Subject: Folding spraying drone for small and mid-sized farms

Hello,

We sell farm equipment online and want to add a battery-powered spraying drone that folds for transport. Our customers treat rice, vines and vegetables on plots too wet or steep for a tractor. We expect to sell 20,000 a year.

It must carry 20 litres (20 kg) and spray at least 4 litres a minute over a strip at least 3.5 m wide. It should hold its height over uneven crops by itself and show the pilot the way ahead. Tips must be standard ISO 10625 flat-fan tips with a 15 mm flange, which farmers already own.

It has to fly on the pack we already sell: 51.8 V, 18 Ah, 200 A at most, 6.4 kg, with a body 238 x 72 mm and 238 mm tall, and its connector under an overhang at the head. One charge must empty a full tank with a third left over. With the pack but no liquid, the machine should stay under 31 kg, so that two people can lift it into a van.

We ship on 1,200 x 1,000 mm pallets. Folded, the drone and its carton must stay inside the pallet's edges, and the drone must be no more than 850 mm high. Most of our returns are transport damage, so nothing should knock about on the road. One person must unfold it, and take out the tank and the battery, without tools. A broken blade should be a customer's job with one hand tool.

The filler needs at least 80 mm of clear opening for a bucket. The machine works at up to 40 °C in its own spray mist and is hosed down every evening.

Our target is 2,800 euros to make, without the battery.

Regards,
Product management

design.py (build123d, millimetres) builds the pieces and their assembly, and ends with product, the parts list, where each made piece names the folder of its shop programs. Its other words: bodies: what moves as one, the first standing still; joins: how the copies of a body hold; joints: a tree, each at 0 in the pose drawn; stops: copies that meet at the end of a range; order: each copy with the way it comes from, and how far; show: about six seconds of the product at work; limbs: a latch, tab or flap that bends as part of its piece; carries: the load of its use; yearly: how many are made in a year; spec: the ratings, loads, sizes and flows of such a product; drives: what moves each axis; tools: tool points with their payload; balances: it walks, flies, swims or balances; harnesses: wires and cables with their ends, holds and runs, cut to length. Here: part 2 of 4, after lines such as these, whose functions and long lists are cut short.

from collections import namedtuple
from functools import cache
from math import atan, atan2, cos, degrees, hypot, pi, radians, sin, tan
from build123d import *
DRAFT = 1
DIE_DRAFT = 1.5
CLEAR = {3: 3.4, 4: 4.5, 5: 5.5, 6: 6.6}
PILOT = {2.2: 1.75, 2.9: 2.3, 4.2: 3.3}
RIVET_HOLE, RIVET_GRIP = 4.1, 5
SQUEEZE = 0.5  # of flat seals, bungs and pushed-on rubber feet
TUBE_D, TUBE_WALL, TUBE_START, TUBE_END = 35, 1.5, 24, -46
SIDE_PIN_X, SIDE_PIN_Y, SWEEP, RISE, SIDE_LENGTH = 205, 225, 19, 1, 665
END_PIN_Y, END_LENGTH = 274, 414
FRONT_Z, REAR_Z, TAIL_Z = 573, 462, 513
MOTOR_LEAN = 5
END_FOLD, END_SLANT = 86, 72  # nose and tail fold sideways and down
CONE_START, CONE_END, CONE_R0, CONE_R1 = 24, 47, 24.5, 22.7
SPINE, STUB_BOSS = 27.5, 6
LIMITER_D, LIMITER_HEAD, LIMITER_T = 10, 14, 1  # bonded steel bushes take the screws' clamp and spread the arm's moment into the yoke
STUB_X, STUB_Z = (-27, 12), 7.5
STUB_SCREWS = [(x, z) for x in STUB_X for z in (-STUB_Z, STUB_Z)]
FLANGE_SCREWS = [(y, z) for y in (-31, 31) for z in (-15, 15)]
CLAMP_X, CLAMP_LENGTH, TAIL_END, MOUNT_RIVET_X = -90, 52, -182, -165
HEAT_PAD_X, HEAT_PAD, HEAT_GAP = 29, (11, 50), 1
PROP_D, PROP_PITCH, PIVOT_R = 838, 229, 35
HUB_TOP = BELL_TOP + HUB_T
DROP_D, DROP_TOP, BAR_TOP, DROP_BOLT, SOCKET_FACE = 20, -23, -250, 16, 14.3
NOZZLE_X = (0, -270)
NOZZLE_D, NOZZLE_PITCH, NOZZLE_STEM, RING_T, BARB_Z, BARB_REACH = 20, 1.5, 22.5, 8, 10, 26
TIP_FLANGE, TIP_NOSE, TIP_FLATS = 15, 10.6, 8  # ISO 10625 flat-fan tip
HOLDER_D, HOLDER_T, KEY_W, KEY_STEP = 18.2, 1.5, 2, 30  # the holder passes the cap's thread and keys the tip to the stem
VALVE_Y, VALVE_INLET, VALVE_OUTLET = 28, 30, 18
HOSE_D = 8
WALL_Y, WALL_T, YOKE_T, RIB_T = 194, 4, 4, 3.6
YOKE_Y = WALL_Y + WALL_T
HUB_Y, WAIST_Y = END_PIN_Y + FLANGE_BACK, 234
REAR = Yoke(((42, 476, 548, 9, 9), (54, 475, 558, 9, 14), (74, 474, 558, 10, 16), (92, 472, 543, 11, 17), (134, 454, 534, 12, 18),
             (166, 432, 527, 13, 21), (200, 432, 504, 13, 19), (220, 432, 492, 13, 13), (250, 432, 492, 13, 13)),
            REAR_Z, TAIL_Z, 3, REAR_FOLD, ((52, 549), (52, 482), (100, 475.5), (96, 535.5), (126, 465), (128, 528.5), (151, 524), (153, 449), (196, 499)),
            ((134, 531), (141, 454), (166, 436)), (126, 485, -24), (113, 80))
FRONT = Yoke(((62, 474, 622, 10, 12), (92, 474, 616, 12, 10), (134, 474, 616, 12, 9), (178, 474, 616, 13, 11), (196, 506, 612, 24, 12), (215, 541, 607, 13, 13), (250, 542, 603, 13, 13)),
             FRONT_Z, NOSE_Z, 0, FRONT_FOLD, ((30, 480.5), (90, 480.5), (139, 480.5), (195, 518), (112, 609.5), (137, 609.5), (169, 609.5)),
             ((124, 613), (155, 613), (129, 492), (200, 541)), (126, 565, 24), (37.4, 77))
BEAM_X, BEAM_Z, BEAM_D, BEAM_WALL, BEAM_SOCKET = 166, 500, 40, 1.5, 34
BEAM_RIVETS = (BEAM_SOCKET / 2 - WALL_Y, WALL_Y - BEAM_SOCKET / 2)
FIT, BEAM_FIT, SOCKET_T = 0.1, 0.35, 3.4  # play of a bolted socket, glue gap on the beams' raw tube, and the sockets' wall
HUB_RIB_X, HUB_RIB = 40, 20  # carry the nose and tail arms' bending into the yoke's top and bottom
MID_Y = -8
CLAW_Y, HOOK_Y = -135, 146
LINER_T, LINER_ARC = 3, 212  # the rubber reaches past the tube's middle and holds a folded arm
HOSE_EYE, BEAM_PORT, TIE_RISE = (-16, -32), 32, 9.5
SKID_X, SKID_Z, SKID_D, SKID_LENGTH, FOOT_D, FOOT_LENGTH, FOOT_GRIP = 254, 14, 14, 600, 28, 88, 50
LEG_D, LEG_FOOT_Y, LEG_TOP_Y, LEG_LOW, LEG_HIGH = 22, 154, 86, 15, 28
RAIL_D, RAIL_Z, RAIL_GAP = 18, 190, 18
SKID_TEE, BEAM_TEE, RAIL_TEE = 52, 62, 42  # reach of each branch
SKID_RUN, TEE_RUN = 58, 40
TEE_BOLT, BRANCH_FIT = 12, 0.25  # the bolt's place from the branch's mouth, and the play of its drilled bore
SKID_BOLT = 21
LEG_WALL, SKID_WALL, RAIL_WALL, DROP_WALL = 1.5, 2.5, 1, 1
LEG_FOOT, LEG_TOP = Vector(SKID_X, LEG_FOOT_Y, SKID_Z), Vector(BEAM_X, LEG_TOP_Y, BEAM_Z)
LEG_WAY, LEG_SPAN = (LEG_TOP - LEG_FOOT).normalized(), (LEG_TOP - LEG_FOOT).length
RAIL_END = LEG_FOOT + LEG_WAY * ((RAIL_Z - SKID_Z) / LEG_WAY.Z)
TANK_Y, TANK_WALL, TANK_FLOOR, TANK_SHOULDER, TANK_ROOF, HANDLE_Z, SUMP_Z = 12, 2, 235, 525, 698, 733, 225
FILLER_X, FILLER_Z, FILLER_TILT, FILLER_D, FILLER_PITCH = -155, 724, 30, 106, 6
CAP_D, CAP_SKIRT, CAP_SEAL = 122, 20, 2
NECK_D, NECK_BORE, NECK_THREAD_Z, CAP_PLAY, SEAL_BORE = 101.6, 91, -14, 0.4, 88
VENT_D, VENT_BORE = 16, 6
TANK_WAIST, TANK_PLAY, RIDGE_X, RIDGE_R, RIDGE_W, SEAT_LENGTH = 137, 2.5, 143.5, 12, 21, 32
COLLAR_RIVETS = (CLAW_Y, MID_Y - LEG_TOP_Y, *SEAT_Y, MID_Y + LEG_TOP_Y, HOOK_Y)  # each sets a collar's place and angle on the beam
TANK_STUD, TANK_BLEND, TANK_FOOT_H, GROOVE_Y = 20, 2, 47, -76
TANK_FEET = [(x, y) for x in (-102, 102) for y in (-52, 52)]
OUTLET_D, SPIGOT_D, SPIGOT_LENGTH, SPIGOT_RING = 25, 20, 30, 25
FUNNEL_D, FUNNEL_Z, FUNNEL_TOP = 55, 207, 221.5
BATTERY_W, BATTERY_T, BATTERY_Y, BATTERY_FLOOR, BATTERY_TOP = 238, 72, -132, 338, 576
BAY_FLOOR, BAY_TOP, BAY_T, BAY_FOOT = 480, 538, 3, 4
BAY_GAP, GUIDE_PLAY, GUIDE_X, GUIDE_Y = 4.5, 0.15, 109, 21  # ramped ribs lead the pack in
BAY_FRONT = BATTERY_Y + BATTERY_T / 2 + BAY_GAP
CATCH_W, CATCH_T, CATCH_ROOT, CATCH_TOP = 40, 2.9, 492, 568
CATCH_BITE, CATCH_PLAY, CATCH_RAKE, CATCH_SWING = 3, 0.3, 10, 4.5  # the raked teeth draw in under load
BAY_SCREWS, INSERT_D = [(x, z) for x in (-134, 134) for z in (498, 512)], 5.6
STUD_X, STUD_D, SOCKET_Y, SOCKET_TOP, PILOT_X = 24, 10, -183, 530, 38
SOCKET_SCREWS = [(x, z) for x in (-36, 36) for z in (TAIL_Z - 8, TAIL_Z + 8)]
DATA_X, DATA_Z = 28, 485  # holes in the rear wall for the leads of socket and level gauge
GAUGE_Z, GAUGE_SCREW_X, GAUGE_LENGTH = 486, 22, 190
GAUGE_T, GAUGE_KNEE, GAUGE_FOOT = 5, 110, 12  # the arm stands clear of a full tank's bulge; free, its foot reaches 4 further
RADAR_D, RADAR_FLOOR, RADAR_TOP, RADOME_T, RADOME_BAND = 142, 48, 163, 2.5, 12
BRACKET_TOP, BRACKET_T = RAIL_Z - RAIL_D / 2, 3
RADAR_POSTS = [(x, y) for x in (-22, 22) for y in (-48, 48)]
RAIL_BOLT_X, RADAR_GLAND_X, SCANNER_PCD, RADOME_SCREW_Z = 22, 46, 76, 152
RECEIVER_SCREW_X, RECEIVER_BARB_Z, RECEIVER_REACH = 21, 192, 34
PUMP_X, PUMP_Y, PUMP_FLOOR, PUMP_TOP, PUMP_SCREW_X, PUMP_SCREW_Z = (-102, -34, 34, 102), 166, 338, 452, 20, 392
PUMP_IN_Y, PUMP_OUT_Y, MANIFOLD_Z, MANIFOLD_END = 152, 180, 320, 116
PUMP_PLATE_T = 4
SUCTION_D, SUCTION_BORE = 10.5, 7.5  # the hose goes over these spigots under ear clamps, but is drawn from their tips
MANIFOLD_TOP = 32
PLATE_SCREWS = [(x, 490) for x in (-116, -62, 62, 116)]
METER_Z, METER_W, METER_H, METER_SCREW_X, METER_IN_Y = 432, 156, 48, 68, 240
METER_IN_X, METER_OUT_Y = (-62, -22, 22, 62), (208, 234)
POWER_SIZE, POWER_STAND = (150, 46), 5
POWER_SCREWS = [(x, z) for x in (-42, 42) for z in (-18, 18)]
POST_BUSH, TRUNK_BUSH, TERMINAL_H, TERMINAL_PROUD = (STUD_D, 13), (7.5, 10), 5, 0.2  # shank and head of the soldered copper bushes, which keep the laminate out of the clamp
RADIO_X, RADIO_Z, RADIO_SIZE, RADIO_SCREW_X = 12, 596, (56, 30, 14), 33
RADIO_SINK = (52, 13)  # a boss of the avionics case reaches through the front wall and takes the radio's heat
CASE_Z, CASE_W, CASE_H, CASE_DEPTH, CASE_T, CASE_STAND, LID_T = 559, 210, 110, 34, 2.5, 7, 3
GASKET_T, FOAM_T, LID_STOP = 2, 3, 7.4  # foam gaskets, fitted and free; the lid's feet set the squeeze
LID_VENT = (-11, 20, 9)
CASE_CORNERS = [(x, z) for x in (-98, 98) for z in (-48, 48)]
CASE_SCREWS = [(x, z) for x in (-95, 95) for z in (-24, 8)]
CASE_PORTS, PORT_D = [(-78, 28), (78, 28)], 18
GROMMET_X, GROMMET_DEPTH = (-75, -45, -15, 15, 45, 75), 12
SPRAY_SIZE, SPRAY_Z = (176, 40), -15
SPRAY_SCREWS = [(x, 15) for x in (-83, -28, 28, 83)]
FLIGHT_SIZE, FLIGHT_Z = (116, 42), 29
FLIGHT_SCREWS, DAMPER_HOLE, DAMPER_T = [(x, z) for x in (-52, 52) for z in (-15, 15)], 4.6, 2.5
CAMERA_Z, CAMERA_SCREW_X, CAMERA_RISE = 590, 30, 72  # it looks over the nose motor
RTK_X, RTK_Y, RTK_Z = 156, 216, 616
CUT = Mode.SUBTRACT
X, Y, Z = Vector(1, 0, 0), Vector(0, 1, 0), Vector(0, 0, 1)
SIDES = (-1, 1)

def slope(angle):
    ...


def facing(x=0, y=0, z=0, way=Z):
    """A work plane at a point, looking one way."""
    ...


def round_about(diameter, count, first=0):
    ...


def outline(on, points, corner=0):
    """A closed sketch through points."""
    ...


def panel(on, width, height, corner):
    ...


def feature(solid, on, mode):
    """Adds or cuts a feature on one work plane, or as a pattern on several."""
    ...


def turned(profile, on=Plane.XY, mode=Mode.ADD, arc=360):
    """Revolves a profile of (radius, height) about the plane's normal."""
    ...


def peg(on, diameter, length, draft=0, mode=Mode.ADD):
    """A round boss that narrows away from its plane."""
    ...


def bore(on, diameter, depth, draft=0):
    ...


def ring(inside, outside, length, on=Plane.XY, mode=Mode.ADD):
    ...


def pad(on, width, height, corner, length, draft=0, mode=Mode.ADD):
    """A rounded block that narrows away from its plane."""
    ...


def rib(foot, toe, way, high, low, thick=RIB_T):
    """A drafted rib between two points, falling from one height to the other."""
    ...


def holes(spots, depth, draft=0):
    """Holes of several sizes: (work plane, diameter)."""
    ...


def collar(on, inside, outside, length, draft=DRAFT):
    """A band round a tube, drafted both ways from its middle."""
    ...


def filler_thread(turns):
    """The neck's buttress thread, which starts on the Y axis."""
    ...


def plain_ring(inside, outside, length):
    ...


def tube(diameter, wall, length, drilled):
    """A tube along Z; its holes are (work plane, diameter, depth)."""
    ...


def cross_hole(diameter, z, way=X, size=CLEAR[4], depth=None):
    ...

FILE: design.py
def make_tip_holder():
    """A cup that takes the tip by its flats, with two keys for the stem"""
    inside, outside = TIP_FLANGE / 2 + 0.15, HOLDER_D / 2
    with BuildPart() as holder:
        turned([(0, 0), (outside, 0), (outside - 0.1, 8), (inside + 0.1, 8), (inside, HOLDER_T), (0, HOLDER_T)])
        pad([facing(0, side * (KEY_W / 2 + 5), HOLDER_T + 2) for side in SIDES], 20, 10, 0, 5, -DRAFT, CUT)
        with BuildSketch():
            Circle(TIP_NOSE / 2 + 0.1)
            Rectangle(TIP_FLANGE, TIP_FLATS + 0.1, mode=Mode.INTERSECT)
        extrude(amount=HOLDER_T, mode=CUT)
    return holder.part


def make_nozzle_tip():
    with BuildPart() as tip:
        turned([(0.45, -9), (3.5, -9), (TIP_NOSE / 2, -6), (TIP_NOSE / 2, -2), (TIP_FLANGE / 2, -2), (TIP_FLANGE / 2, 0), (2.5, 0), (2.5, -5), (0.45, -7)])
        extrude(outline(Plane.YZ.offset(-6), [(-0.8, -9), (0.8, -9), (0, -7.4)]), 12, X, mode=CUT)
        pad([facing(0, side * (TIP_FLATS / 2 + 2), -2, -Z) for side in SIDES], 12, 4, 0, 7, mode=CUT)
    return tip.part


def make_boom_valve():
    """Anti-drip and bleed valve with one inlet and two outlets, about its fixing screw."""
    with BuildPart() as valve:
        turned([(0, -44), (11, -44), (12, -43), (12, -15), (9, -12), (9, 8), (5.5, 11), (5.5, VALVE_INLET), (0, VALVE_INLET)], facing(y=VALVE_Y))
        peg(facing(-VALVE_OUTLET, VALVE_Y, BARB_Z - DROP_BOLT, X), 10, 2 * VALVE_OUTLET)
        peg(facing(0, SOCKET_FACE, 0, Y), 12, 9)
        bore(facing(0, SOCKET_FACE, 0, Y), 4, 8)
        bore(facing(-VALVE_OUTLET, VALVE_Y, BARB_Z - DROP_BOLT, X), 5, 2 * VALVE_OUTLET)
        bore(facing(0, VALVE_Y, VALVE_INLET, -Z), 5.4, VALVE_INLET + 12)
    return valve.part


# Frame

def level(line, x):
    """The height of a line of (x, value) points at x."""
    (x0, v0), (x1, v1) = next(((a, b) for a, b in zip(line, line[1:]) if x <= b[0]), line[-2:])
    return v0 + (v1 - v0) * (x - x0) / (x1 - x0)


def parallel(line, distance):
    """The line moved to its left by a distance."""
    ways = [(Vector(b) - Vector(a)).normalized() for a, b in zip(line, line[1:])]
    normals = [Z.cross(w) for w in (ways[0], *ways, ways[-1])]
    points = [Vector(p) + (m + n) * (distance / (1 + m.dot(n))) for p, m, n in zip(line, normals, normals[1:])]
    return [(p.X, p.Y) for p in points]


def side_hinge(side, z, rise=RISE):
    """A side hinge on a yoke that looks along +Y."""
    return Pos(side * SIDE_PIN_X, SIDE_PIN_Y, z) * Rot(0, 0, 90 - side * (90 - SWEEP)) * Rot(0, -rise, 0) * Rot(90 - side * 90, 0, 0)


def stub_place(yoke, side):
    return side_hinge(side, yoke.side_z) * Rot(side * yoke.dip, 0, 0)


def yoke_parting(reach):
    """In plan, the yoke's open side, which follows the arms at both ends."""
    tip = (side_hinge(1, 0, 0) * Pos(reach, -27)).position
    knee = tip.X - (tip.Y - YOKE_Y) / slope(SWEEP)
    return [(-tip.X, tip.Y), (-knee, YOKE_Y), (knee, YOKE_Y), (tip.X, tip.Y)]


@cache
def yoke_body(yoke, inset=0):
    """The gull-wing beam that carries three arms, or the room at a distance inside its skin."""
    rows = [(-x, *rest) for x, *rest in reversed(yoke.rows)] + list(yoke.rows)
    low, high, low_bevel, high_bevel = ([(row[0], row[k]) for row in rows] for k in (1, 2, 3, 4))
    spine = (side_hinge(1, 0, 0) * Pos(0, SPINE + (STUB_BOSS + YOKE_T) / 2)).position
    waist, end = spine.X - (spine.Y - WAIST_Y) / slope(SWEEP), rows[-1][0]
    plan = [(62, HUB_Y), (92, WAIST_Y), (waist, WAIST_Y), (end, WAIST_Y + (end - waist) * slope(SWEEP))]
    low, high, face = parallel(low, inset), parallel(high, -inset), parallel([(-x, y) for x, y in reversed(plan)] + plan, -inset)
    stations, sections = sorted({round(x) for x, _ in low + high + face} | {-42, 42}), []
    for x in stations:
        y, z0, z1, start = level(face, x), level(low, x), level(high, x), YOKE_Y - 2
        b0, b1 = (level(bevel, x) - 0.6 * inset for bevel in (low_bevel, high_bevel))
        less = (y - start) * slope(DRAFT)
        section = outline(Plane.XY, [(start, z0), (y - b0, z0 + less), (y, z0 + b0), (y, z1 - b1), (y - b1, z1 - less), (start, z1)])
        section = section.fillet_2d(10 - inset, section.vertices().filter_by(lambda v: v.X > YOKE_Y))
        sections.append((Plane.YZ.offset(x) * section).outer_wire())
    return Solid.make_loft(sections, ruled=True)


def wall_screws(yoke):
    return [(side * x, z) for x, z in yoke.screws for side in SIDES]


def stub_holes(yoke):
    return [Plane(stub_place(yoke, side) * facing(x, SPINE + STUB_BOSS, z, -Y).location) for side in SIDES for x, z in STUB_SCREWS]


def rtk_plane(side):
    return facing(side * RTK_X, RTK_Y, RTK_Z - 0.4, (0, slope(1.25), 1))


def yoke_holes(yoke):
    return [(on, LIMITER_D) for on in stub_holes(yoke)] + [(rtk_plane(side).offset(0.5).reverse(), 8.4) for side in SIDES if yoke is FRONT]


def make_yoke(yoke, drilled=True):
    tip = [(side_hinge(1, 0, 0) * Pos(CONE_START - 0.5, y)).position for y in (-27, 90)]
    with BuildPart() as bosses:
        peg([facing(x, YOKE_Y - 1, z, Y) for x, z in wall_screws(yoke)], 7.8, 70, -0.55)
        bore([facing(x, YOKE_Y - 1, z, Y) for x, z in wall_screws(yoke)], PILOT[4.2] + 0.3, 70, 0.55)
        for side in SIDES:
            rib(Vector(side * HUB_RIB_X, HUB_Y, 460), Vector(side * HUB_RIB_X, HUB_Y, 630), -Y, YOKE_T + HUB_RIB, YOKE_T + HUB_RIB)
        add(yoke_body(yoke, YOKE_T / 2), mode=Mode.INTERSECT)
    with BuildPart() as shell:
        add(yoke_body(yoke))
        add(yoke_body(yoke, YOKE_T), mode=CUT)
        add(bosses.part)
        extrude(outline(facing(z=400), yoke_parting(CONE_START - 0.5) + [(tip[1].X, tip[1].Y), (-tip[1].X, tip[1].Y)]), 250, Z, mode=Mode.INTERSECT)
        lands = [Plane(stub_place(yoke, side) * facing(x, SPINE + STUB_BOSS / 2, 0, Y * way).location) for side in SIDES for x in STUB_X for way in SIDES]
        pad(lands, LIMITER_HEAD + 3, LIMITER_HEAD + 3 + 2 * STUB_Z, 8, STUB_BOSS / 2, 30)
        spots = [(0, yoke.end_z, 31), *((x, yoke.end_z + z, LIMITER_D + 0.15) for x, z in FLANGE_SCREWS)]
        if yoke is FRONT:
            spots += [(0, CAMERA_Z, 10), *((side * CAMERA_SCREW_X, CAMERA_Z, CLEAR[4] + 0.2) for side in SIDES)]
        holes([(facing(x, HUB_Y - YOKE_T - 0.5, z, Y), d) for x, z, d in spots], YOKE_T + 1, DRAFT)
        if drilled:
            holes(yoke_holes(yoke), STUB_BOSS + 2)
    return shell.part


def wall_holes():
    return [facing(side * (BEAM_X + 25), WALL_Y - BEAM_SOCKET / 2, BEAM_Z, -X * side) for side in SIDES]


def wall_pilots(yoke):
    """Pegs that stand just inside the yoke's rim and locate it"""
    rims = (parallel([(row[0], row[k]) for row in yoke.rows], way * (YOKE_T + 3.2)) for k, way in ((1, 1), (2, -1)))
    return [facing(side * x, YOKE_Y, level(rim, x), Y) for x, rim in zip(yoke.pilots, rims) for side in SIDES]


def make_yoke_wall(yoke, drilled=True):
    """Closes a yoke, takes both beams and carries the power board."""
    end = yoke_parting(0)[2][0] - 1
    half = [(x, z0) for x, z0, *_ in yoke.rows] + [(x, z1) for x, _, z1, *_ in reversed(yoke.rows)]
    window = 26 if yoke is FRONT else 31
    spots = [(x, z, CLEAR[4]) for x, z in wall_screws(yoke)] + [(side * BEAM_X, BEAM_Z, BEAM_PORT) for side in SIDES]
    posts = [(x, yoke.end_z + z) for x, z in POWER_SCREWS]
    if yoke is FRONT:
        posts += [(RADIO_X + side * RADIO_SCREW_X, RADIO_Z) for side in SIDES]
        spots += [(x, z, CLEAR[4]) for x, z in PLATE_SCREWS] + [(x, CASE_Z + z, CLEAR[4]) for x, z in CASE_SCREWS] + [(x, CASE_Z + z, PORT_D) for x, z in CASE_PORTS]
    else:
        spots += [(x, z, INSERT_D - 0.04) for x, z in BAY_SCREWS] + [(x, z, CLEAR[4]) for x, z in SOCKET_SCREWS]
        spots += [(side * x, z, d) for side in SIDES for x, z, d in ((STUD_X, yoke.end_z, STUD_D + 1), (DATA_X, DATA_Z, 6))]
    with BuildPart() as wall:
        extrude(outline(Plane.XZ.offset(-YOKE_Y), half + [(-x, z) for x, z in reversed(half)]), WALL_T, -Y, taper=DRAFT)
        pad(facing(0, YOKE_Y, BEAM_Z, -Y), 2 * end, 400, 0, WALL_T, DRAFT, Mode.INTERSECT)
        pad([facing(side * (SIDE_PIN_X + 2), YOKE_Y, yoke.side_z, -Y) for side in SIDES], 60, 2 * window, 4, WALL_T, -DRAFT, CUT)
        peg([facing(side * BEAM_X, YOKE_Y, BEAM_Z, -Y) for side in SIDES], BEAM_D + 2 * SOCKET_T + 0.6, WALL_T + BEAM_SOCKET, 0.7)
        for side in SIDES:
            centre = Vector(side * BEAM_X, WALL_Y, BEAM_Z)
            for x, z in yoke.gussets:
                toe = Vector(side * x, WALL_Y, z)
                rib(centre + (toe - centre).normalized() * (BEAM_D / 2 + 1), toe, -Y, BEAM_SOCKET - 1, 9)
        bore([facing(side * BEAM_X, WALL_Y, BEAM_Z, -Y) for side in SIDES], BEAM_D + BEAM_FIT, BEAM_SOCKET, -0.7)
        if drilled:
            bore(wall_holes(), RIVET_HOLE, 8)
        peg(wall_pilots(yoke), 6, 5, 10)
        peg([facing(x, YOKE_Y, z, Y) for x, z in posts], 6.6, POWER_STAND, DRAFT)
        bore([facing(x, YOKE_Y + POWER_STAND, z, -Y) for x, z in posts], PILOT[2.9], POWER_STAND + WALL_T, 0.5)
        holes([(facing(x, WALL_Y, z, Y), d) for x, z, d in spots], WALL_T, -DRAFT)
        if yoke is FRONT:
            pad(facing(RADIO_X, YOKE_Y, RADIO_Z, -Y), *(size + 1.5 for size in RADIO_SINK), 4.5, WALL_T, -DRAFT, CUT)
    return wall.part


def make_trunk_bung():
    return plain_ring(12.3, BEAM_PORT + 2 * SQUEEZE, WALL_T)


def beam_holes():
    return [cross_hole(BEAM_D, WALL_Y + y, -X, RIVET_HOLE, 4) for y in BEAM_RIVETS + COLLAR_RIVETS]


def collar_hole(z=0):
    return facing(BEAM_D / 2 + SOCKET_T + 0.1, 0, z, -X), RIVET_HOLE, SOCKET_T + 1


def make_beam():
    return tube(BEAM_D, BEAM_WALL, 2 * WALL_Y, beam_holes())


def folded_tube(yoke, y):
    """Where a folded arm passes a beam, from the beam's axis; y is measured toward the arm's own hinge."""
    place = stub_place(yoke, 1) * Rot(0, 0, -yoke.fold)
    way = Plane(place).x_dir
    point = place.position + way * ((y - SIDE_PIN_Y) / way.Y)
    return point.X - BEAM_X, point.Z - BEAM_Z


def arm_rest(web, centre, drilled):
    """A collar on the beam, a web, and a wider jaw into which a folded arm snaps."""
    r, angles = TUBE_D / 2 + LINER_T, [radians(180 + LINER_ARC * k / 16) for k in range(-8, 9)]
    jaw = [(centre[0] + radius * cos(a), centre[1] + radius * sin(a)) for radius, way in ((r + 3.6, 1), (r - 2, -1)) for a in angles[::way]]
    with BuildPart() as rest:
        for way in (Z, -Z):
            on = Plane.XY if way.Z > 0 else Plane((0, 0, 0), x_dir=X, z_dir=-Z)
            for points, depth in ((web, 2.2), (jaw, 7)):
                extrude(outline(on, [(u, v * way.Z) for u, v in points]), depth, taper=DRAFT)
        collar(Plane.XY, BEAM_D + BEAM_FIT, BEAM_D + 2 * SOCKET_T, 18)
        turned([(0, -8), (r + 0.12, -8), (r + 0.02, 0), (r + 0.12, 8), (0, 8)], facing(*centre), CUT)
        if drilled:
            bore(*collar_hole())
    return rest.part


def make_arm_claw(drilled=True):
    u, v = folded_tube(FRONT, CLAW_Y)
    return arm_rest([(-12, 14), (16, 10), (24, 30), (u - 8, v - 32), (u - 3, v - 22), (u - 12, v + 18), (u - 18, v + 13), (u - 44, v - 22), (u - 46, v - 44)], (u, v), drilled)


def make_arm_hook(drilled=True):
    u, v = folded_tube(REAR, -HOOK_Y)
    return arm_rest([(2, -19), (19, -8), (u - 11, v + 19), (u - 8, v - 21), (u - 22, v - 20), (u - 30, v - 12)], (u, v), drilled)


def make_jaw_liner():
    r = TUBE_D / 2
    with BuildPart() as liner:
        turned([(r + 0.1, -6), (r + LINER_T - 0.1, -6), (r + LINER_T, 0), (r + LINER_T - 0.1, 6), (r + 0.1, 6), (r, 0)], Plane(Rot(0, 0, 180 - LINER_ARC / 2)), arc=LINER_ARC)
    return liner.part


def seat_profile():
    """An extruded saddle: the tank's shoulder lies on its top, the tank's side runs on its inner edge, and a hose runs through its eye."""
    top, inner = TANK_SHOULDER - BEAM_Z, TANK_WAIST + TANK_PLAY - BEAM_X
    return [(inner, top - 3), (inner + 3, top), (14, top), (23.5, 9), (23.5, -9), (9, -22.5), (-9, -22.5), (-9, -35), (-13, -39), (-19, -39), (-22.5, -35), (-22.5, top - 7), (inner, top - 7)]


def make_tank_seat():
    with BuildPart() as seat:
        extrude(outline(Plane.XY, seat_profile()), SEAT_LENGTH)
        bore(Plane.XY, BEAM_D + BEAM_FIT, SEAT_LENGTH)
        bore(facing(*HOSE_EYE), HOSE_D, SEAT_LENGTH)
        bore(*collar_hole(SEAT_LENGTH / 2))
    return seat.part


def guide_rib(x, y, way):
    """Stands on the pack's outline at (x, y), backs onto the wall that lies that way, and ends in a 30 degree ramp."""
    across, ramp = Z.cross(way), BAY_GAP + 0.5
    knee = BAY_TOP - ramp / slope(30)

    def section(z, back):
        half, point = RIB_T / 2 - (z - BAY_FLOOR) * slope(0.6), Vector(x, y, z)
        return Wire.make_polygon([point + way * u + across * v for u, v in ((back, -half), (ramp + 1, -half), (ramp + 1, half), (back, half))])

    add(Solid.make_loft([section(BAY_FLOOR, GUIDE_PLAY), section(knee, GUIDE_PLAY + (knee - BAY_FLOOR) * slope(0.55)), section(BAY_TOP, GUIDE_PLAY + ramp)], ruled=True))


def catch_ledge():
    return facing(0, BATTERY_Y + BATTERY_T / 2, BAY_TOP, (0, -slope(CATCH_RAKE), 1))


def catch_window():
    """The mould reaches the catch's teeth from below."""
    with BuildPart() as window:
        pad(facing(0, BAY_FRONT - 4, BAY_FLOOR), CATCH_W - 8, 11.4, 0, BAY_TOP + 3 - BAY_FLOOR, 0.6)
        split(bisect_by=catch_ledge().offset(CATCH_PLAY), keep=Keep.BOTTOM)
    return window.part


def gauge_plane():
    return facing(0, BAY_FRONT + BAY_T + 1 - (GAUGE_Z - BAY_FLOOR) * slope(0.6), GAUGE_Z, (0, 1, slope(0.6)))


def gauge_holes():
    return [Plane(gauge_plane().location * facing(side * GAUGE_SCREW_X, way=-Z).location) for side in SIDES]


def make_battery_bay(drilled=True):
    """A guide box on the rear wall. The battery's shoulders rest on its rim, and a thumb catch in its front wall clicks over the pack."""
    height, deep, wide = BAY_TOP - BAY_FLOOR, 2 * (BAY_FRONT + WALL_Y), BATTERY_W + 2 * BAY_GAP
    floor, hook, tip = facing(0, -WALL_Y, BAY_FLOOR), BAY_TOP + CATCH_PLAY, BAY_FRONT - BAY_GAP - CATCH_BITE
    window, tooth = catch_window(), [(hook - 1, tip, 3.4), (hook + 1, tip + 0.05, 3.36), (CATCH_TOP - 2, BAY_FRONT + 1.2, 2.7)]
    with BuildPart() as teeth:
        for x in (-12, -4, 4, 12):
            loft([panel(facing(x, (y + BAY_FRONT + 2) / 2, z), width, BAY_FRONT + 2 - y, 0) for z, y, width in tooth], ruled=True)
        split(bisect_by=catch_ledge().offset(CATCH_PLAY))
    with BuildPart() as bay:
        pad(floor, wide + 2 * BAY_T + 2, deep + 2 * BAY_T + 2, 6, CATCH_TOP - BAY_FLOOR, 0.6)
        pad(floor, 282, 2 * BAY_FOOT, 0, height - 18, 0.6)
        pad(floor, wide, deep, 2, CATCH_TOP - BAY_FLOOR, -0.6, CUT)
        for side in SIDES:
            edge = CATCH_W / 2
            slot = [(edge, CATCH_ROOT), (edge + 5, CATCH_ROOT), (edge + 6, BAY_TOP), (wide, BAY_TOP), (wide, CATCH_TOP), (edge - 2, CATCH_TOP)]
            extrude(outline(Plane.XZ, [(side * x, z) for x, z in slot]), 2 * WALL_Y, -Y, mode=CUT)
            pad(facing(side * wide / 2, -WALL_Y, BAY_TOP - 15), 20, 9, 0, 15, -DRAFT, CUT)  # clears a wall screw's head
            pad(facing(side * (wide / 2 - 8), BATTERY_Y - BATTERY_T / 2 - BAY_GAP - 2, BAY_FLOOR), 21, 4, 0, height, 0.6)
            for way in SIDES:
                guide_rib(side * GUIDE_X, BATTERY_Y + way * BATTERY_T / 2, Y * way)
                guide_rib(side * BATTERY_W / 2, BATTERY_Y + way * GUIDE_Y, X * side)
        add(window, mode=CUT)
        pad(facing(0, BAY_FRONT + CATCH_T + 2.1, CATCH_ROOT), CATCH_W + 2, 4, 0, CATCH_TOP - CATCH_ROOT, -0.55, CUT)
        add(teeth.part)
        split(bisect_by=facing(0, -WALL_Y, 0, Y))
        bore([facing(x, -WALL_Y, z, Y) for x, z in BAY_SCREWS], CLEAR[4], 5)
        if drilled:
            bore(gauge_holes(), CLEAR[3], 5)
    return bay.part


def make_battery():
    """A pack with an embossed back, corner guards, a head that overhangs its socket, two shoulders and a wire handle."""
    height, back = BAY_TOP - BATTERY_FLOOR, BATTERY_Y - BATTERY_T / 2
    face = facing(0, back, BATTERY_FLOOR, -Y)
    with BuildPart() as pack:
        pad(facing(0, BATTERY_Y, BATTERY_FLOOR), BATTERY_W, BATTERY_T, 6, height)
        sunk = [(96, 9), (96, 18), (104, 26), (104, height - 13)]
        extrude(outline(face, sunk + [(-x, z) for x, z in reversed(sunk)], 2), 1, Y, mode=CUT)
        bore([facing(x, back, BATTERY_FLOOR + z, Y) for x in (-110, 110) for z in (8, 58, 108)], 5, 2)
        for side in SIDES:
            chevron = [(48, 56), (22, 80), (22, 92), (48, 116), (92, 116), (92, 56)]
            extrude(outline(face, [(side * x, z) for x, z in chevron], 2), 1.6, Y, mode=CUT)
            pad(facing(side * BATTERY_W / 2, BATTERY_Y, BATTERY_FLOOR + height / 2, -X * side), 22, height - 16, 4, 2, mode=CUT)
            pad(facing(side * 114, BATTERY_Y, BAY_TOP), 30, 50, 5, 30, 4)
        pad(facing(0, BATTERY_Y - 10, BAY_TOP), 196, BATTERY_T + 20, 10, BATTERY_TOP - BAY_TOP, 8)
        pad(facing(0, BATTERY_Y - 18, BATTERY_TOP, -Z), 124, 40, 6, 8, 10, CUT)
        pad(facing(0, BATTERY_Y + BATTERY_T / 2, BAY_TOP), CATCH_W + 10, 40, 5, BATTERY_TOP - BAY_TOP, mode=CUT)  # room for a thumb at the catch
        pad(catch_ledge(), CATCH_W, 10, 0, 3, mode=CUT)
        pad([facing(x, BATTERY_Y - 50, BAY_TOP + 20, -Y) for x in (-30, 30)], 20, 12, 3, 6)
        pad(facing(0, SOCKET_Y, SOCKET_TOP), 90, 14, 3, BAY_TOP - SOCKET_TOP)
        pad(facing(0, SOCKET_Y, SOCKET_TOP), 66, 3, 0, 15, mode=CUT)
        turned([(0, 0), (3.6, 0), (2.55, 1.5), (2.55, 20), (0, 20)], [facing(side * PILOT_X, SOCKET_Y + 2, SOCKET_TOP) for side in SIDES], CUT)
        with BuildLine(Plane.XZ.offset(18 - BATTERY_Y)) as bow:
            ThreePointArc((-60, BATTERY_TOP - 10), (0, BATTERY_TOP + 9), (60, BATTERY_TOP - 10))
        with BuildSketch(Plane(bow.line @ 0, z_dir=bow.line % 0)):
            Circle(3)
        sweep(path=bow.line)
    return pack.part

def make_battery_socket():
    """Blade connector, screwed to the rear wall, with two pilot pins and two tapped posts that reach the power board"""
    with BuildPart() as socket:
        pad(facing(0, SOCKET_Y, TAIL_Z - 14), 88, 2 * (WALL_Y + SOCKET_Y), 2, SOCKET_TOP - TAIL_Z + 14)
        pad(facing(-DATA_X, -WALL_Y, DATA_Z + 5, Y), 12, 22, 3, 10)  # the data lead's gland
        pad([facing(x, SOCKET_Y, SOCKET_TOP) for x in range(-28, 29, 8)], 6, 3, 0, 13)
        turned([(0, 0), (2.5, 0), (2.5, 15), (0.8, 19), (0, 19)], [facing(side * PILOT_X, SOCKET_Y + 2, SOCKET_TOP) for side in SIDES])
        peg([facing(side * STUD_X, -WALL_Y, TAIL_Z, -Y) for side in SIDES], STUD_D, WALL_T + POWER_STAND - TERMINAL_PROUD)
        bore([facing(side * STUD_X, -YOKE_Y - POWER_STAND, TAIL_Z, Y) for side in SIDES], 5, 12)
        bore([facing(x, -WALL_Y, z, Y) for x, z in SOCKET_SCREWS], 4, 10)
    return socket.part


# Landing gear

def make_tee(run_d, run_length, branch_d, seat, reach, angle, drilled, fit, run_bolt=None, rivets=()):
    """A tube joint in the XY plane: the run along X, the branch at an angle to it, bolts along Z."""
    branch = facing(way=(cos(radians(angle)), sin(radians(angle)), 0))
    bolts = [(branch.z_dir * (reach - TEE_BOLT), branch_d)] + ([(X * run_bolt, run_d)] if run_bolt is not None else [])
    with BuildPart() as tee:
        peg(Plane.YZ.offset(-run_length / 2), run_d + 2 * SOCKET_T, run_length)
        outer, neck = branch_d / 2 + SOCKET_T, min(branch_d / 2 + SOCKET_T - 0.5, run_d / 2 + 1)
        turned([(0, 0), (neck, 0), (outer, seat), (outer, reach - 1), (outer - 1, reach), (0, reach)], branch)
        for point, d in bolts:
            peg([facing(*point, Z * side) for side in SIDES], 11, bolt_face(d), 2)
        bore([facing(way=X * side) for side in SIDES], run_d + fit, run_length / 2, -0.7)
        if drilled:
            r = (branch_d + BRANCH_FIT) / 2
            turned([(0, seat - r / slope(59)), (r, seat), (r, reach), (0, reach)], branch, CUT)
            bore([facing(point.X, point.Y, -20) for point, _ in bolts], CLEAR[4], 40)
            for rivet in rivets:
                bore(*rivet)
    return tee.part


def bolt_face(d):
    """Half the grip of a cross bolt, which then stands 2 out of its nut."""
    return ({LEG_D: 40, RAIL_D: 35, SKID_D: 30}[d] - 7) / 2


def make_skid_tee(drilled=True):
    return make_tee(SKID_D, SKID_RUN, LEG_D, LEG_LOW, SKID_TEE, LEG_WAY.get_angle(Y), drilled, FIT, SKID_BOLT)


def beam_tee_holes():
    """The outboard hole takes the rivet, and glue is injected through the other."""
    ways = (Vector(0, -LEG_WAY.X, side * LEG_WAY.Z) for side in SIDES)
    return [(facing(way=-way).offset(-BEAM_D / 2 - SOCKET_T), RIVET_HOLE, SOCKET_T + 1) for way in ways]


def make_beam_tee(drilled=True):
    return make_tee(BEAM_D, TEE_RUN, LEG_D, LEG_HIGH, BEAM_TEE, LEG_WAY.get_angle(Y), drilled, BEAM_FIT, rivets=beam_tee_holes())


def make_rail_tee(drilled=True):
    return make_tee(LEG_D, TEE_RUN, RAIL_D, RAIL_GAP, RAIL_TEE, LEG_WAY.get_angle(-X), drilled, BRANCH_FIT, 0)


def leg_holes():
    rail = cross_hole(LEG_D, (RAIL_END - LEG_FOOT).length - LEG_LOW, Y, CLEAR[4] + 0.2)
    return [rail, *(cross_hole(LEG_D, z - LEG_LOW) for z in (SKID_TEE - TEE_BOLT, LEG_SPAN - BEAM_TEE + TEE_BOLT))]


def make_leg():
    return tube(LEG_D, LEG_WALL, LEG_SPAN - LEG_LOW - LEG_HIGH, leg_holes())


def skid_holes():
    return [cross_hole(SKID_D, SKID_LENGTH / 2 + side * (LEG_FOOT_Y + SKID_BOLT)) for side in SIDES]


def make_skid():
    return tube(SKID_D, SKID_WALL, SKID_LENGTH, skid_holes())


def rail_holes():
    half, lean = RAIL_END.X - RAIL_GAP, LEG_WAY.cross(X)
    return [hole for side in SIDES for hole in (cross_hole(RAIL_D, half + side * RAIL_BOLT_X, Y),
                                               cross_hole(RAIL_D, half + side * (RAIL_END.X - RAIL_TEE + TEE_BOLT), Vector(lean.Y, lean.Z, 0)))]


def make_rail():
    return tube(RAIL_D, RAIL_WALL, 2 * (RAIL_END.X - RAIL_GAP), rail_holes())


def make_skid_foot():
    with BuildPart() as foot:
        pad(Plane.XY, FOOT_D, FOOT_D, 9, FOOT_LENGTH)
        fillet(foot.edges().filter_by(Axis.Z, reverse=True), 3)
        bore(Plane.XY, SKID_D - SQUEEZE, FOOT_GRIP)
        bore(facing(z=FOOT_LENGTH, way=-Z), 12, FOOT_LENGTH - FOOT_GRIP - 5, DRAFT)
    return foot.part


# Tank

def filler_plane():
    return facing(FILLER_X, 0, FILLER_Z, (-sin(radians(FILLER_TILT)), 0, cos(radians(FILLER_TILT))))


def tank_block(half, side_y, face_x, face_y, inset, bevel=None):
    """Half of one storey of the tank: its outline seen from behind, drafted, with bevelled corners and round edges."""
    points = half + [(-x, z) for x, z in reversed(half)]
    points = parallel([points[-1], *points, points[0]], inset - 20 * slope(DRAFT))[1:-1]
    side_x = max(x for x, _ in half)
    with BuildPart() as block:
        extrude(outline(Plane.XZ.offset(-20), points), face_y - inset + 20, taper=DRAFT)
        for side in SIDES:
            split(bisect_by=facing(side * side_x, -side_y, 0, (side * (face_y - side_y), face_x - side_x, 0)).offset(-inset), keep=Keep.BOTTOM)
        if bevel:
            split(bisect_by=facing(0, -face_y, bevel, (0, -1, 2)).offset(-inset), keep=Keep.BOTTOM)
        fillet(block.edges().filter_by(lambda edge: edge.center().Y < 19), 9 - inset)
        split(bisect_by=Plane.XZ)
    return block.part


def hollow_creases(body):
    """The edges at which two faces meet in an inside corner."""
    normals, creases = {}, []
    for face in body.faces():
        for edge in face.edges():
            normal = face.normal_at(edge @ 0.5)
            if normals.setdefault(edge, normal).cross(normal).dot(edge % 0.5) > sin(radians(8)):
                creases.append(edge)
    return creases


@cache
def tank_body(inset=0):
    """The tank's outside, or the room at a distance inside it."""
    with BuildPart() as top:
        add(tank_block([(180, TANK_SHOULDER), (180, 678), (88, TANK_ROOF)], 42, 126, 95, inset, 680))
        mirror(about=Plane.XZ)
        with BuildLine(Plane.XZ) as bow:
            FilletPolyline((-70, 680), (-62, HANDLE_Z), (112, HANDLE_Z), (148, 699), (148, 668), radius=16)
        with BuildSketch(Plane(bow.line @ 0, x_dir=Y, z_dir=bow.line % 0)):
            RectangleRounded(24 - 2 * inset, 20 - 2 * inset, 9 - inset)
        sweep(path=bow.line)
        fillet(hollow_creases(top.part), TANK_BLEND + inset)
        r, bevel = NECK_D / 2 - inset, 0.3 + inset / 4
        turned([(0, -62), (r, -62), (r, -inset - bevel), (r - bevel, -inset), (0, -inset)], Plane(filler_plane().location * Rot(0, 0, 90)))
        fillet(hollow_creases(top.part), TANK_BLEND + inset)
    with BuildPart() as body:
        add(tank_block([(TANK_WAIST, TANK_FLOOR + 20), (TANK_WAIST, TANK_SHOULDER + 30)], 46, 100, 82, inset))
        add(tank_block([(TANK_WAIST - 1.5, TANK_FLOOR), (TANK_WAIST - 1.5, TANK_FLOOR + 52)], 61, 108, 87, inset))
        mirror(about=Plane.XZ)
        add(top.part)
        extrude([outline(facing(z=200).rotated((0, 0, turn)), parallel([(-42, -100), (-9, GROOVE_Y), (9, GROOVE_Y), (42, -100)], inset)) for turn in (0, 180)], 520, Z, mode=CUT)  # stiffening grooves
        ridge = [(0, 292 + 3.4 * inset), (RIDGE_R - inset, 332), (RIDGE_R - inset, TANK_SHOULDER + 20), (0, TANK_SHOULDER + 20)]
        turned(ridge, [Plane((side * (RIDGE_X - RIDGE_R), 0, 0), x_dir=-X * side) for side in SIDES])  # guide ridges
        peg(facing(z=SUMP_Z + inset).rotated((0, 0, 90)), 62 - 1.2 * inset, 16, -28)
        r = TANK_STUD / 2 - inset
        turned([(0, 0), (r + 0.1, 0), (r - 0.1, 12 - 0.4 * inset), (r - 3 + 0.6 * inset, 15 - inset), (0, 15 - inset)], [facing(x, y, TANK_FLOOR + 6, -Z) for x, y in TANK_FEET])
        fillet(hollow_creases(body.part), TANK_BLEND + inset)
        pad([facing(x * 82, y * (86 - inset), TANK_FLOOR + 22, Y * y) for x in SIDES for y in SIDES], 44 - inset, 24 - inset, 6, 2.5, 55)  # pads over the feet
    return body.part


def tank_outside():
    with BuildPart() as thread:
        filler_thread(1.74)
        Box(NECK_D - 0.4, CAP_D, 2 * CAP_SKIRT, mode=Mode.INTERSECT)  # flats keep the thread off the parting line, and its upper end runs out in one
    with BuildPart() as outside:
        add(filler_plane().location * thread.part)
        add(tank_body())
    return outside.part


def make_tank():
    with BuildPart() as tank:
        add(tank_outside())
        add(tank_body(TANK_WALL), mode=CUT)
        bore(filler_plane().reverse(), NECK_BORE, TANK_WALL + 1)
        bore(facing(z=SUMP_Z), OUTLET_D, TANK_WALL + 1)
    return tank.part


def cap_lugs():
    """The tops of six lugs that run under the neck's thread"""
    return [Plane(Rot(0, 0, 90 + 60 * k) * Pos(NECK_D / 2 + CAP_PLAY + 1.25, 0, NECK_THREAD_Z - 0.78 + k * FILLER_PITCH / 6)) for k in range(1, 7)]


def cap_windows(length):
    """The mould reaches each lug through the cap's top, outside the seal."""
    with BuildPart() as windows:
        pad(cap_lugs(), 2.5, 10, 0, length, -0.6)
    return windows.part


def make_tank_cap():
    """The seal is stretched over a rib inside it."""
    r, top, seat, windows = FILLER_D / 2 + CAP_PLAY, CAP_SEAL + 3, SEAL_BORE / 2 + SQUEEZE, cap_windows(CAP_SKIRT)
    with BuildPart() as cap:
        turned([(VENT_BORE / 2, CAP_SEAL), (seat - 2, CAP_SEAL), (seat - 1.8, -3), (seat - 0.6, -3), (seat - 0.05, -2), (seat, CAP_SEAL), (r, CAP_SEAL), (r + 0.25, -CAP_SKIRT), (r + 3.1, -CAP_SKIRT), (r + 3.3, -11), (CAP_D / 2, -11), (CAP_D / 2 - 0.1, -8), (r + 3.3, -8), (r + 3, top - 1), (r + 2, top),
                (VENT_D / 2 + 3.5, top), (VENT_D / 2 + 2.7, top + 5), (VENT_D / 2 + 0.2, top + 5), (VENT_D / 2, top), (VENT_BORE / 2, top)])
        pad([Plane(Rot(0, 0, 30 * k) * Pos(r + 4.5, 0, -8)) for k in range(12)], 5.4, 4, 1, 11.5, 3)
        keel = [panel(facing(0.5, 0, -z), width, length, 0).outer_wire() for z, width, length in ((0, 3.5, 10), (0.6, 3.48, 9.96), (2.6, 3.4, 3))]  # pointed ends ride over the thread's start
        feature(Solid.make_loft(keel, ruled=True), cap_lugs(), Mode.ADD)
        add(windows, mode=CUT)
    return cap.part


def make_cap_seal():
    return plain_ring(SEAL_BORE, NECK_D + 0.4, FOAM_T)


def make_vent_valve():
    with BuildPart() as vent:
        ring(VENT_BORE, VENT_D, 4)
    return vent.part


def make_tank_foot():
    """A rubber block, pushed onto a stud under the tank."""
    with BuildPart() as foot:
        pad(facing(way=-Z), 33, 31, 4, TANK_FOOT_H, 2)
        bore(facing(way=-Z), TANK_STUD - SQUEEZE, 10, DRAFT)
        bore(facing(way=-Z), TANK_STUD + 2 * TANK_BLEND, TANK_BLEND + 1, 45)
        pad(facing(z=-TANK_FOOT_H), 19, 17, 3, TANK_FOOT_H - 15, DRAFT, CUT)
    return foot.part


def make_outlet_valve():
    """Self-closing outlet with its strainer; the spigot enters the receiver."""
    r = SPIGOT_D / 2
    groove = [(r, -SPIGOT_RING - 1.4), (8.5, -SPIGOT_RING - 1.4), (8.5, 1.4 - SPIGOT_RING), (r, 1.4 - SPIGOT_RING)]
    with BuildPart() as valve:
        turned([(6, -SPIGOT_LENGTH), (r - 2.5, -SPIGOT_LENGTH), (r, 2.5 - SPIGOT_LENGTH), *groove, (r, -2.5), (17, -2.5), (17, 0),
                (OUTLET_D / 2, 0), (OUTLET_D / 2, 8), (11, 34), (0, 34), (0, 32), (9.5, 32), (10.5, 3), (6, 0)])
        bore([facing(z=z, way=way).offset(-15) for z in (7, 15, 23) for way in (X, Y)], 5, 30)
    return valve.part


def make_level_gauge():
    """A sprung strip that hangs from the battery bay; its foot lies on the floor of the tank's groove and reads the level through the wall."""
    foot = gauge_plane().to_local_coords(Vector(0, TANK_Y + GROOVE_Y, GAUGE_Z - GAUGE_LENGTH)).Z - GAUGE_T
    back = [(-5, 0), (GAUGE_KNEE, 0), (GAUGE_LENGTH - GAUGE_FOOT, foot), (GAUGE_LENGTH, foot)]
    with BuildPart() as gauge:
        pad(Plane.XY, 2 * GAUGE_SCREW_X + 12, 11, 3, 7)
        extrude(outline(Plane.YZ, back + [(y, z + GAUGE_T) for y, z in reversed(back)]), 8.5, both=True)
        bore([facing(0, y, level(back, y) + 1.5, -Z) for y in (GAUGE_LENGTH - 12, GAUGE_LENGTH - 30)], 6, 3)
        bore([facing(side * GAUGE_SCREW_X) for side in SIDES], 3, 7)
    return gauge.part


def receiver_room():
    """The funnel and the bore under it, as (radius, height)."""
    return [(0, 3), (SPIGOT_D / 2, 3), (SPIGOT_D / 2 + 0.22, FUNNEL_Z - BRACKET_TOP), (FUNNEL_D / 2, FUNNEL_TOP - BRACKET_TOP), (0, FUNNEL_TOP - BRACKET_TOP)]


def make_receiver():
    """A funnel that finds the tank's outlet, over the cup in which it seats; screwed on from below"""
    barb, throat, rim = (z - BRACKET_TOP for z in (RECEIVER_BARB_Z, FUNNEL_Z, FUNNEL_TOP))
    posts = [facing(side * RECEIVER_SCREW_X) for side in SIDES]
    with BuildPart() as cup:
        turned([(0, 0), (12.6, 0), (13, throat - 1.2), (FUNNEL_D / 2 + 1.4, rim - 2.2), (FUNNEL_D / 2 + 1.5, rim), (0, rim)])
        peg(posts, 8, rim - 1, -0.6)
        pad(Plane.XY, 2 * RECEIVER_SCREW_X, 2.2, 0, rim - 1, -0.6)
        peg(facing(0, 0, barb, Y), SUCTION_D, RECEIVER_REACH)
        turned(receiver_room(), mode=CUT)
        bore(facing(0, RECEIVER_REACH, barb, -Y), SUCTION_BORE, RECEIVER_REACH, 0.6)
        peg(facing(z=3), 4, 19, DRAFT)  # opens the valve
        bore(posts, PILOT[4.2] + 0.2, 30, 0.55)
    return cup.part


# Pumps

def make_pump_body():
    """Brushless diaphragm pump, about its shaft."""
    back, top = WALL_Y - PUMP_PLATE_T - PUMP_Y, PUMP_TOP - PUMP_FLOOR
    with BuildPart() as pump:
        pad(Plane.XY, 60, 2 * back - 2, 8, 36)
        pad(facing(z=36), 54, 2 * back, 3, 30)
        peg(facing(z=66), 42, top - 66)
        peg(facing(0, PUMP_OUT_Y - PUMP_Y, 0, -Z), 11, 10)
        turned([(0, 40), (13, 40), (13, 56), (4.03, 56), (4.03, 72), (14, 72), (14, 106), (0, 106)], mode=CUT)
        bore(facing(z=100), 3, 20)  # breather
        pad(facing(z=14), 30, 38, 6, 8, mode=CUT)
        bore(facing(0, PUMP_IN_Y - PUMP_Y), 10, 15)
        bore(facing(0, PUMP_OUT_Y - PUMP_Y, -10), 5, 25)
        bore([facing(side * PUMP_SCREW_X, back, PUMP_SCREW_Z - PUMP_FLOOR, -Y) for side in SIDES], 4, 10)
    return pump.part


def make_pump_rotor():
    with BuildPart() as rotor:
        peg(facing(z=40.05), 8, 65.9)
        peg(facing(z=74), 27, 30)
        peg(facing(1.5, 0, 44), 20, 8)  # eccentric
    return rotor.part


def pump_plate_holes():
    return [(x, z, CLEAR[4]) for x, z in PLATE_SCREWS + [(x + side * PUMP_SCREW_X, PUMP_SCREW_Z) for x in PUMP_X for side in SIDES] + [(side * METER_SCREW_X, METER_Z) for side in SIDES]] + [(0, METER_Z, 16), *((x, z, 11) for x, z in wall_screws(FRONT)[:4])]


PUMP_PLATE = [(-132, 380), (132, 380), (132, 462), (125, 500), (-125, 500), (-132, 462)]


def make_pump_plate():
    with BuildPart() as plate:
        extrude(outline(Plane.XY, PUMP_PLATE, 5), PUMP_PLATE_T)
        holes([(facing(x, y), d) for x, y, d in pump_plate_holes()], PUMP_PLATE_T)
    return plate.part


def make_manifold():
    with BuildPart() as manifold:
        peg(Plane.YZ.offset(-MANIFOLD_END), 18, 2 * MANIFOLD_END)
        peg(facing(way=-Z), SUCTION_D, 24)
        peg(facing(way=Y), 5, 9.3, 3)  # gate pad
        for x in PUMP_X:
            turned([(0, 0), (6.5, 0), (6.5, PUMP_FLOOR - MANIFOLD_Z), (5.04, PUMP_FLOOR - MANIFOLD_Z), (5.04, MANIFOLD_TOP - 0.5), (4.5, MANIFOLD_TOP), (0, MANIFOLD_TOP)], facing(x))
        bore([facing(x, 0, MANIFOLD_TOP, -Z) for x in PUMP_X], 6.4, MANIFOLD_TOP, 0.6)
        bore(facing(z=-24), SUCTION_BORE, 24, 0.6)
        bore([facing(side * MANIFOLD_END, way=-X * side) for side in SIDES], 13, MANIFOLD_END, 0.5)
    return manifold.part


def make_manifold_plug():
    with BuildPart() as plug:
        turned([(0, 0), (4.2, 0), (4.4, -6), (6.42, -6), (6.5, 0), (9, 0), (8.9, 2), (0, 2)])
    return plug.part


def make_flow_meter():
    with BuildPart() as meter:
        pad(facing(0, WALL_Y, METER_Z, Y), METER_W, METER_H, 6, 57)
        for x, y in zip(METER_IN_X, METER_OUT_Y[::-1] + METER_OUT_Y):
            side = X * (x / abs(x))
            peg(facing(x, METER_IN_Y, METER_Z, -Z), 11, METER_H / 2 + 10)
            peg(facing(0, y, METER_Z, side), 11, METER_W / 2 + 10)
            bore(facing(x, METER_IN_Y, METER_Z + 3, -Z), 5, METER_H)
            bore(facing(x, METER_IN_Y + 4, METER_Z, -Y), 5.6, METER_IN_Y - y + 8)
            bore(facing(x, y, METER_Z, side), 5, METER_W)
        bore([facing(side * METER_SCREW_X, WALL_Y, METER_Z, Y) for side in SIDES], 4, 9)
    return meter.part


# Radar

def make_radar_bracket():
    """A tray, open below, that hangs under both rails."""
    length = 2 * RAIL_END.Y + 26
    with BuildPart() as bracket:
        pad(facing(z=BRACKET_TOP - 14), 72, length, 8, 14, 3)
        pad([facing(side * 32, y, BRACKET_TOP) for y in (-RAIL_END.Y, RAIL_END.Y) for side in SIDES], 3, 16, 0, 4, 3)
        bore([facing(-40, y, RAIL_Z + 0.02, X) for y in (-RAIL_END.Y, RAIL_END.Y)], RAIL_D, 80)
        pad(facing(z=BRACKET_TOP - 14), 72 - 2 * BRACKET_T, length - 2 * BRACKET_T, 5, 14 - BRACKET_T, 3, CUT)
        bore([facing(x, y, BRACKET_TOP, -Z) for x, y in RADAR_POSTS + [(side * x, y) for side in SIDES for x, y in ((RAIL_BOLT_X, -RAIL_END.Y), (RAIL_BOLT_X, RAIL_END.Y), (RECEIVER_SCREW_X, TANK_Y - MID_Y))]], CLEAR[4], BRACKET_T)
    return bracket.part


def radome_screws():
    return [facing(x, y, RADOME_SCREW_Z, (x, y, 0)) for x, y in round_about(RADAR_D + 0.8, 4, 45)]


def make_radar_base(drilled=True):
    spigot, under = RADAR_D / 2 - RADOME_T - 0.4, RADAR_TOP - 3
    with BuildPart() as base:
        turned([(0, under), (spigot - 3.4, under), (spigot - 2.8, under - 13), (spigot - 0.3, under - 13), (spigot, under), (RADAR_D / 2, under), (RADAR_D / 2 - 0.1, RADAR_TOP), (0, RADAR_TOP)])
        peg([facing(x, y, RADAR_TOP) for x, y in RADAR_POSTS], 10, BRACKET_TOP - BRACKET_T - RADAR_TOP, 3)
        bore([facing(x, y, under) for x, y in RADAR_POSTS], 4, 20)
        for (x, y), d in [((RADAR_GLAND_X, 0), 12.6), *((p, CLEAR[4] + 0.3) for p in round_about(SCANNER_PCD, 3, 60))]:
            bore(facing(x, y, under), d, 3, 3)
        if drilled:
            bore([on.offset(-8) for on in radome_screws()], PILOT[2.9], 8)
    return base.part


def make_radome(drilled=True):
    top = RADAR_TOP - 3 - GASKET_T
    with BuildPart() as room:
        peg(facing(z=top, way=-Z), RADAR_D - 2 * RADOME_T, top - RADAR_FLOOR - RADOME_T, DRAFT)
        fillet(room.edges().sort_by(Axis.Z)[0], 14 - RADOME_T)
    with BuildPart() as dome:
        peg(facing(z=top, way=-Z), RADAR_D, top - RADAR_FLOOR, DRAFT)
        fillet(dome.edges().sort_by(Axis.Z)[0], 14)
        peg(facing(z=top, way=-Z), RADAR_D + 1, RADOME_BAND, DRAFT)
        peg(facing(z=RADAR_FLOOR, way=-Z), RADAR_D - 36, 1, 60)
        add(room.part, mode=CUT)
        if drilled:
            bore([on.offset(-4) for on in radome_screws()], 3.2, 5)
    return dome.part


def make_radome_gasket():
    return plain_ring(RADAR_D - 2 * RADOME_T - 0.8, RADAR_D + 1, FOAM_T)


def make_scanner_drive():
    """Motor, bearings, angle sensor and rotary coupling of the radar"""
    with BuildPart() as drive:
        turned([(5.03, -28), (26, -28), (26, -8), (55, -8), (55, 0), (0, 0), (0, -4), (12, -4), (12, -14), (5.03, -14)])
        peg(facing(RADAR_GLAND_X), 12, 10)
        bore([facing(x, y, -8) for x, y in round_about(SCANNER_PCD, 3, 60)], 4, 8)
    return drive.part


def make_scanner_antenna():
    with BuildPart() as antenna:
        turned([(0, -34), (22, -34), (22, -30), (5, -30), (5, -13.95), (11.5, -13.95), (11.5, -4.05), (0, -4.05)])
        pad(facing(z=-34, way=-Z), 108, 14, 3, 64)
    return antenna.part


# Avionics

def grommet_planes():
    return [facing(x, -CASE_H / 2 + (CASE_DEPTH - GROMMET_DEPTH) * slope(2), GROMMET_DEPTH, (0, -1, -slope(2))) for x in GROMMET_X]


def board_screws():
    return [(x, SPRAY_Z + y) for x, y in SPRAY_SCREWS] + [(x, FLIGHT_Z + y) for x, y in FLIGHT_SCREWS]


def make_avionics_case(drilled=True):
    rim, sink, reach = facing(z=CASE_DEPTH, way=-Z), facing(RADIO_X, RADIO_Z - CASE_Z, 0, -Z), WALL_T + POWER_STAND - HEAT_GAP
    with BuildPart() as case:
        pad(rim, CASE_W, CASE_H, 8, CASE_DEPTH, 2)
        pad(rim, CASE_W - 2 * CASE_T, CASE_H - 2 * CASE_T, 5.5, CASE_DEPTH - CASE_T, 2, CUT)
        pad([facing(x * CASE_W / 2, y * CASE_H / 2, CASE_DEPTH, -Z) for x in SIDES for y in SIDES], 23, 23, 4.5, CASE_DEPTH - 1, -2)
        pad(rim, CASE_W, CASE_H, 8, CASE_DEPTH, 2, Mode.INTERSECT)
        pad(sink, *RADIO_SINK, 4, reach, 3)
        pad(sink.offset(-CASE_T), *(size - 2 * CASE_T for size in RADIO_SINK), 1.5, reach, 3, CUT)
        bore([facing(x, y, CASE_DEPTH, -Z) for x, y in CASE_CORNERS], 3.9, 13, DIE_DRAFT)
        bore([facing(x, y) for x, y in CASE_CORNERS], 7.4, CASE_DEPTH - 16, 2)
        for spots, d, size in ((CASE_SCREWS, 4, 8.5), (board_screws(), 3, 7)):
            peg([facing(x, y, CASE_T) for x, y in spots], size, CASE_STAND - CASE_T, 3)
            bore([facing(x, y) for x, y in spots], d, CASE_STAND)
        bore([facing(x, y) for x, y in CASE_PORTS], PORT_D, CASE_T, -3)
        if drilled:
            bore([on.offset(-4) for on in grommet_planes()], 8, 5)
    return case.part


def make_avionics_lid():
    with BuildPart() as lid:
        pad(Plane.XY, CASE_W, CASE_H, 8, LID_T, 3)
        pad(facing(z=LID_T), CASE_W - 26, CASE_H - 10, 12, 8, 30)
        pad(Plane.XY, CASE_W - 29, CASE_H - 13, 11, LID_VENT[2], 30, CUT)
        peg([facing(x, y, way=-Z) for x, y in CASE_CORNERS], LID_STOP, GASKET_T, 3)
        bore([facing(x, y, LID_T, -Z) for x, y in CASE_CORNERS], CLEAR[4] + 0.3, LID_T + GASKET_T, 2)
        bore(facing(*LID_VENT), 4, 2, 3)  # the barometer's static port
    return lid.part


def gasket_window():
    x, y = CASE_W / 2 - 4, CASE_H / 2 - 4
    quarter = [(x, y - 15), (x - 15, y)]
    half = quarter + [(-u, v) for u, v in reversed(quarter)]
    return half + [(-u, -v) for u, v in half]


def make_avionics_gasket():
    with BuildPart() as gasket:
        pad(Plane.XY, CASE_W, CASE_H, 8, FOAM_T)
        extrude(outline(Plane.XY, gasket_window()), FOAM_T, mode=CUT)
        bore([facing(x, y) for x, y in CASE_CORNERS], LID_STOP, FOAM_T)
    return gasket.part


def make_camera():
    head = facing(0, -CAMERA_RISE, -14)
    with BuildPart() as camera:
        pad(Plane.XY, 2 * CAMERA_SCREW_X + 16, 24, 8, 10, 5)
        pad(facing(0, 5 - CAMERA_RISE / 2), 26, CAMERA_RISE - 10, 0, 8, 5)
        pad(head, 112, 28, 10, 20, 5)
        peg(head.offset(20), 18, 7, 5)
        bore(head.offset(26), 12, 1)
        bore([facing(side * 38, -CAMERA_RISE, 6, -Z) for side in SIDES], 18, 4, 40)  # spotlights
        bore([facing(side * CAMERA_SCREW_X) for side in SIDES], 4, 9)
    return camera.part


def make_radio_unit():
    width, height, depth = RADIO_SIZE
    with BuildPart() as unit:
        pad(Plane.XY, width, height, 3, depth)
        pad(Plane.XY, 2 * RADIO_SCREW_X + 8, 9, 4, 2)
        bore([facing(side * RADIO_SCREW_X) for side in SIDES], CLEAR[3], 2)
    return unit.part


def make_satellite_antenna():
    with BuildPart() as antenna:
        turned([(0, -10), (4, -10), (4, 0), (19, 0), (19, 9), (16.5, 14), (11, 64), (9, 67), (0, 67)])
    return antenna.part


def make_rod_antenna():
    with BuildPart() as antenna:
        turned([(0, 8), (4, 8), (4, 0), (6, 0), (6, -3), (4.5, -6), (4, -97), (2.5, -99), (0, -99)])
    return antenna.part


# Where things stand

Arm = namedtuple("Arm", "name yoke side hand blade")  # side: on its own yoke, 0 for nose and tail; blade: the propeller's angle from the arm
ARMS = [Arm("nose", FRONT, 0, 1, 20), Arm("front left", FRONT, -1, -1, 42), Arm("rear left", REAR, 1, 1, 73),
        Arm("tail", REAR, 0, -1, -4), Arm("rear right", REAR, -1, -1, -45), Arm("front right", FRONT, 1, 1, 8)]  # each side rotor turns so that its drag and its lean yaw the same way
SIDE_ARMS = [arm for arm in ARMS if arm.side]
END_ARMS = [arm for arm in ARMS if not arm.side]
RADIO_ARMS = [arm for arm in SIDE_ARMS if arm.yoke is FRONT]
PLAIN_ARMS = [arm for arm in ARMS if arm not in RADIO_ARMS]
CCW_ARMS, CW_ARMS = ([arm for arm in ARMS if arm.hand == hand] for hand in (1, -1))
CORNERS = [(x, y) for x in SIDES for y in SIDES]
FLIP = Rot(180, 0, 0)


def at(x=0, y=0, z=0, way=Z):
    return facing(x, y, z, way).location


def yoke_place(yoke):
    return Rot(0, 0, 0 if yoke is FRONT else 180)


def end_name(yoke):
    return "Front" if yoke is FRONT else "Rear"


def arm_place(arm):
    """From the hinge pin: X along the tube, Z up."""
    if arm.side:
        return yoke_place(arm.yoke) * side_hinge(arm.side, arm.yoke.side_z) * Rot(arm.side * 90 - 90, 0, 0)
    return yoke_place(arm.yoke) * Pos(0, END_PIN_Y, arm.yoke.end_z) * Rot(0, 0, 90)


def hinge(arm):
    return yoke_place(arm.yoke) * stub_place(arm.yoke, arm.side) if arm.side else arm_place(arm) * Rot(END_SLANT, 0, 0)


def pod(arm):
    return arm_place(arm) * Pos(SIDE_LENGTH if arm.side else END_LENGTH) * Rot(arm.side * MOTOR_LEAN, 0, 0)


def rotor(arm):
    return pod(arm) * Rot(0, 0, arm.blade)


def on_beam(side, y):
    return Pos(side * BEAM_X, y, BEAM_Z) * Rot(90, 90 - 90 * side, 0)


def jaw(arm):
    if arm.yoke is FRONT:
        return on_beam(arm.side, CLAW_Y) * Pos(*folded_tube(FRONT, CLAW_Y))
    return on_beam(-arm.side, HOOK_Y) * Pos(*folded_tube(REAR, -HOOK_Y))


def tie_saddle(arm):
    x, z, slant = arm.yoke.tie
    return yoke_place(arm.yoke) * Plane((arm.side * x, YOKE_Y, z), x_dir=(arm.side, 0, slope(slant)), z_dir=Y).location


def boom_valve(arm):
    return pod(arm) * Pos(CLAMP_X, 0, BAR_TOP + DROP_BOLT) * Rot(0, 0, 90 - 90 * arm.side)


def nozzle(arm, x):
    """Each nozzle's hose socket is turned toward the valve."""
    reach = CLAMP_X - x
    return pod(arm) * Pos(x, 0, BAR_TOP) * Rot(0, 0, degrees(atan2(arm.side * VALVE_Y, 0.6 * reach)))


def tip_place(arm, x):
    """Turned to the notches that lay the fan most nearly across the flight path."""
    way = Plane(nozzle(arm, x)).x_dir
    return nozzle(arm, x) * Rot(0, 0, -KEY_STEP * round(degrees(atan(way.Y / way.X)) / KEY_STEP))


def each(frame, arms, *spots):
    return [frame(arm) * spot for arm in arms for spot in spots or [Pos()]]


def on_pivots(*heights):
    return [Rot(0, 0, turn) * Pos(PIVOT_R, 0, HUB_TOP + z) for turn in (0, 180) for z in heights]


def on_nozzles(z=0, frame=nozzle):
    return [frame(arm, x) * Pos(0, 0, z) for arm in SIDE_ARMS for x in NOZZLE_X]
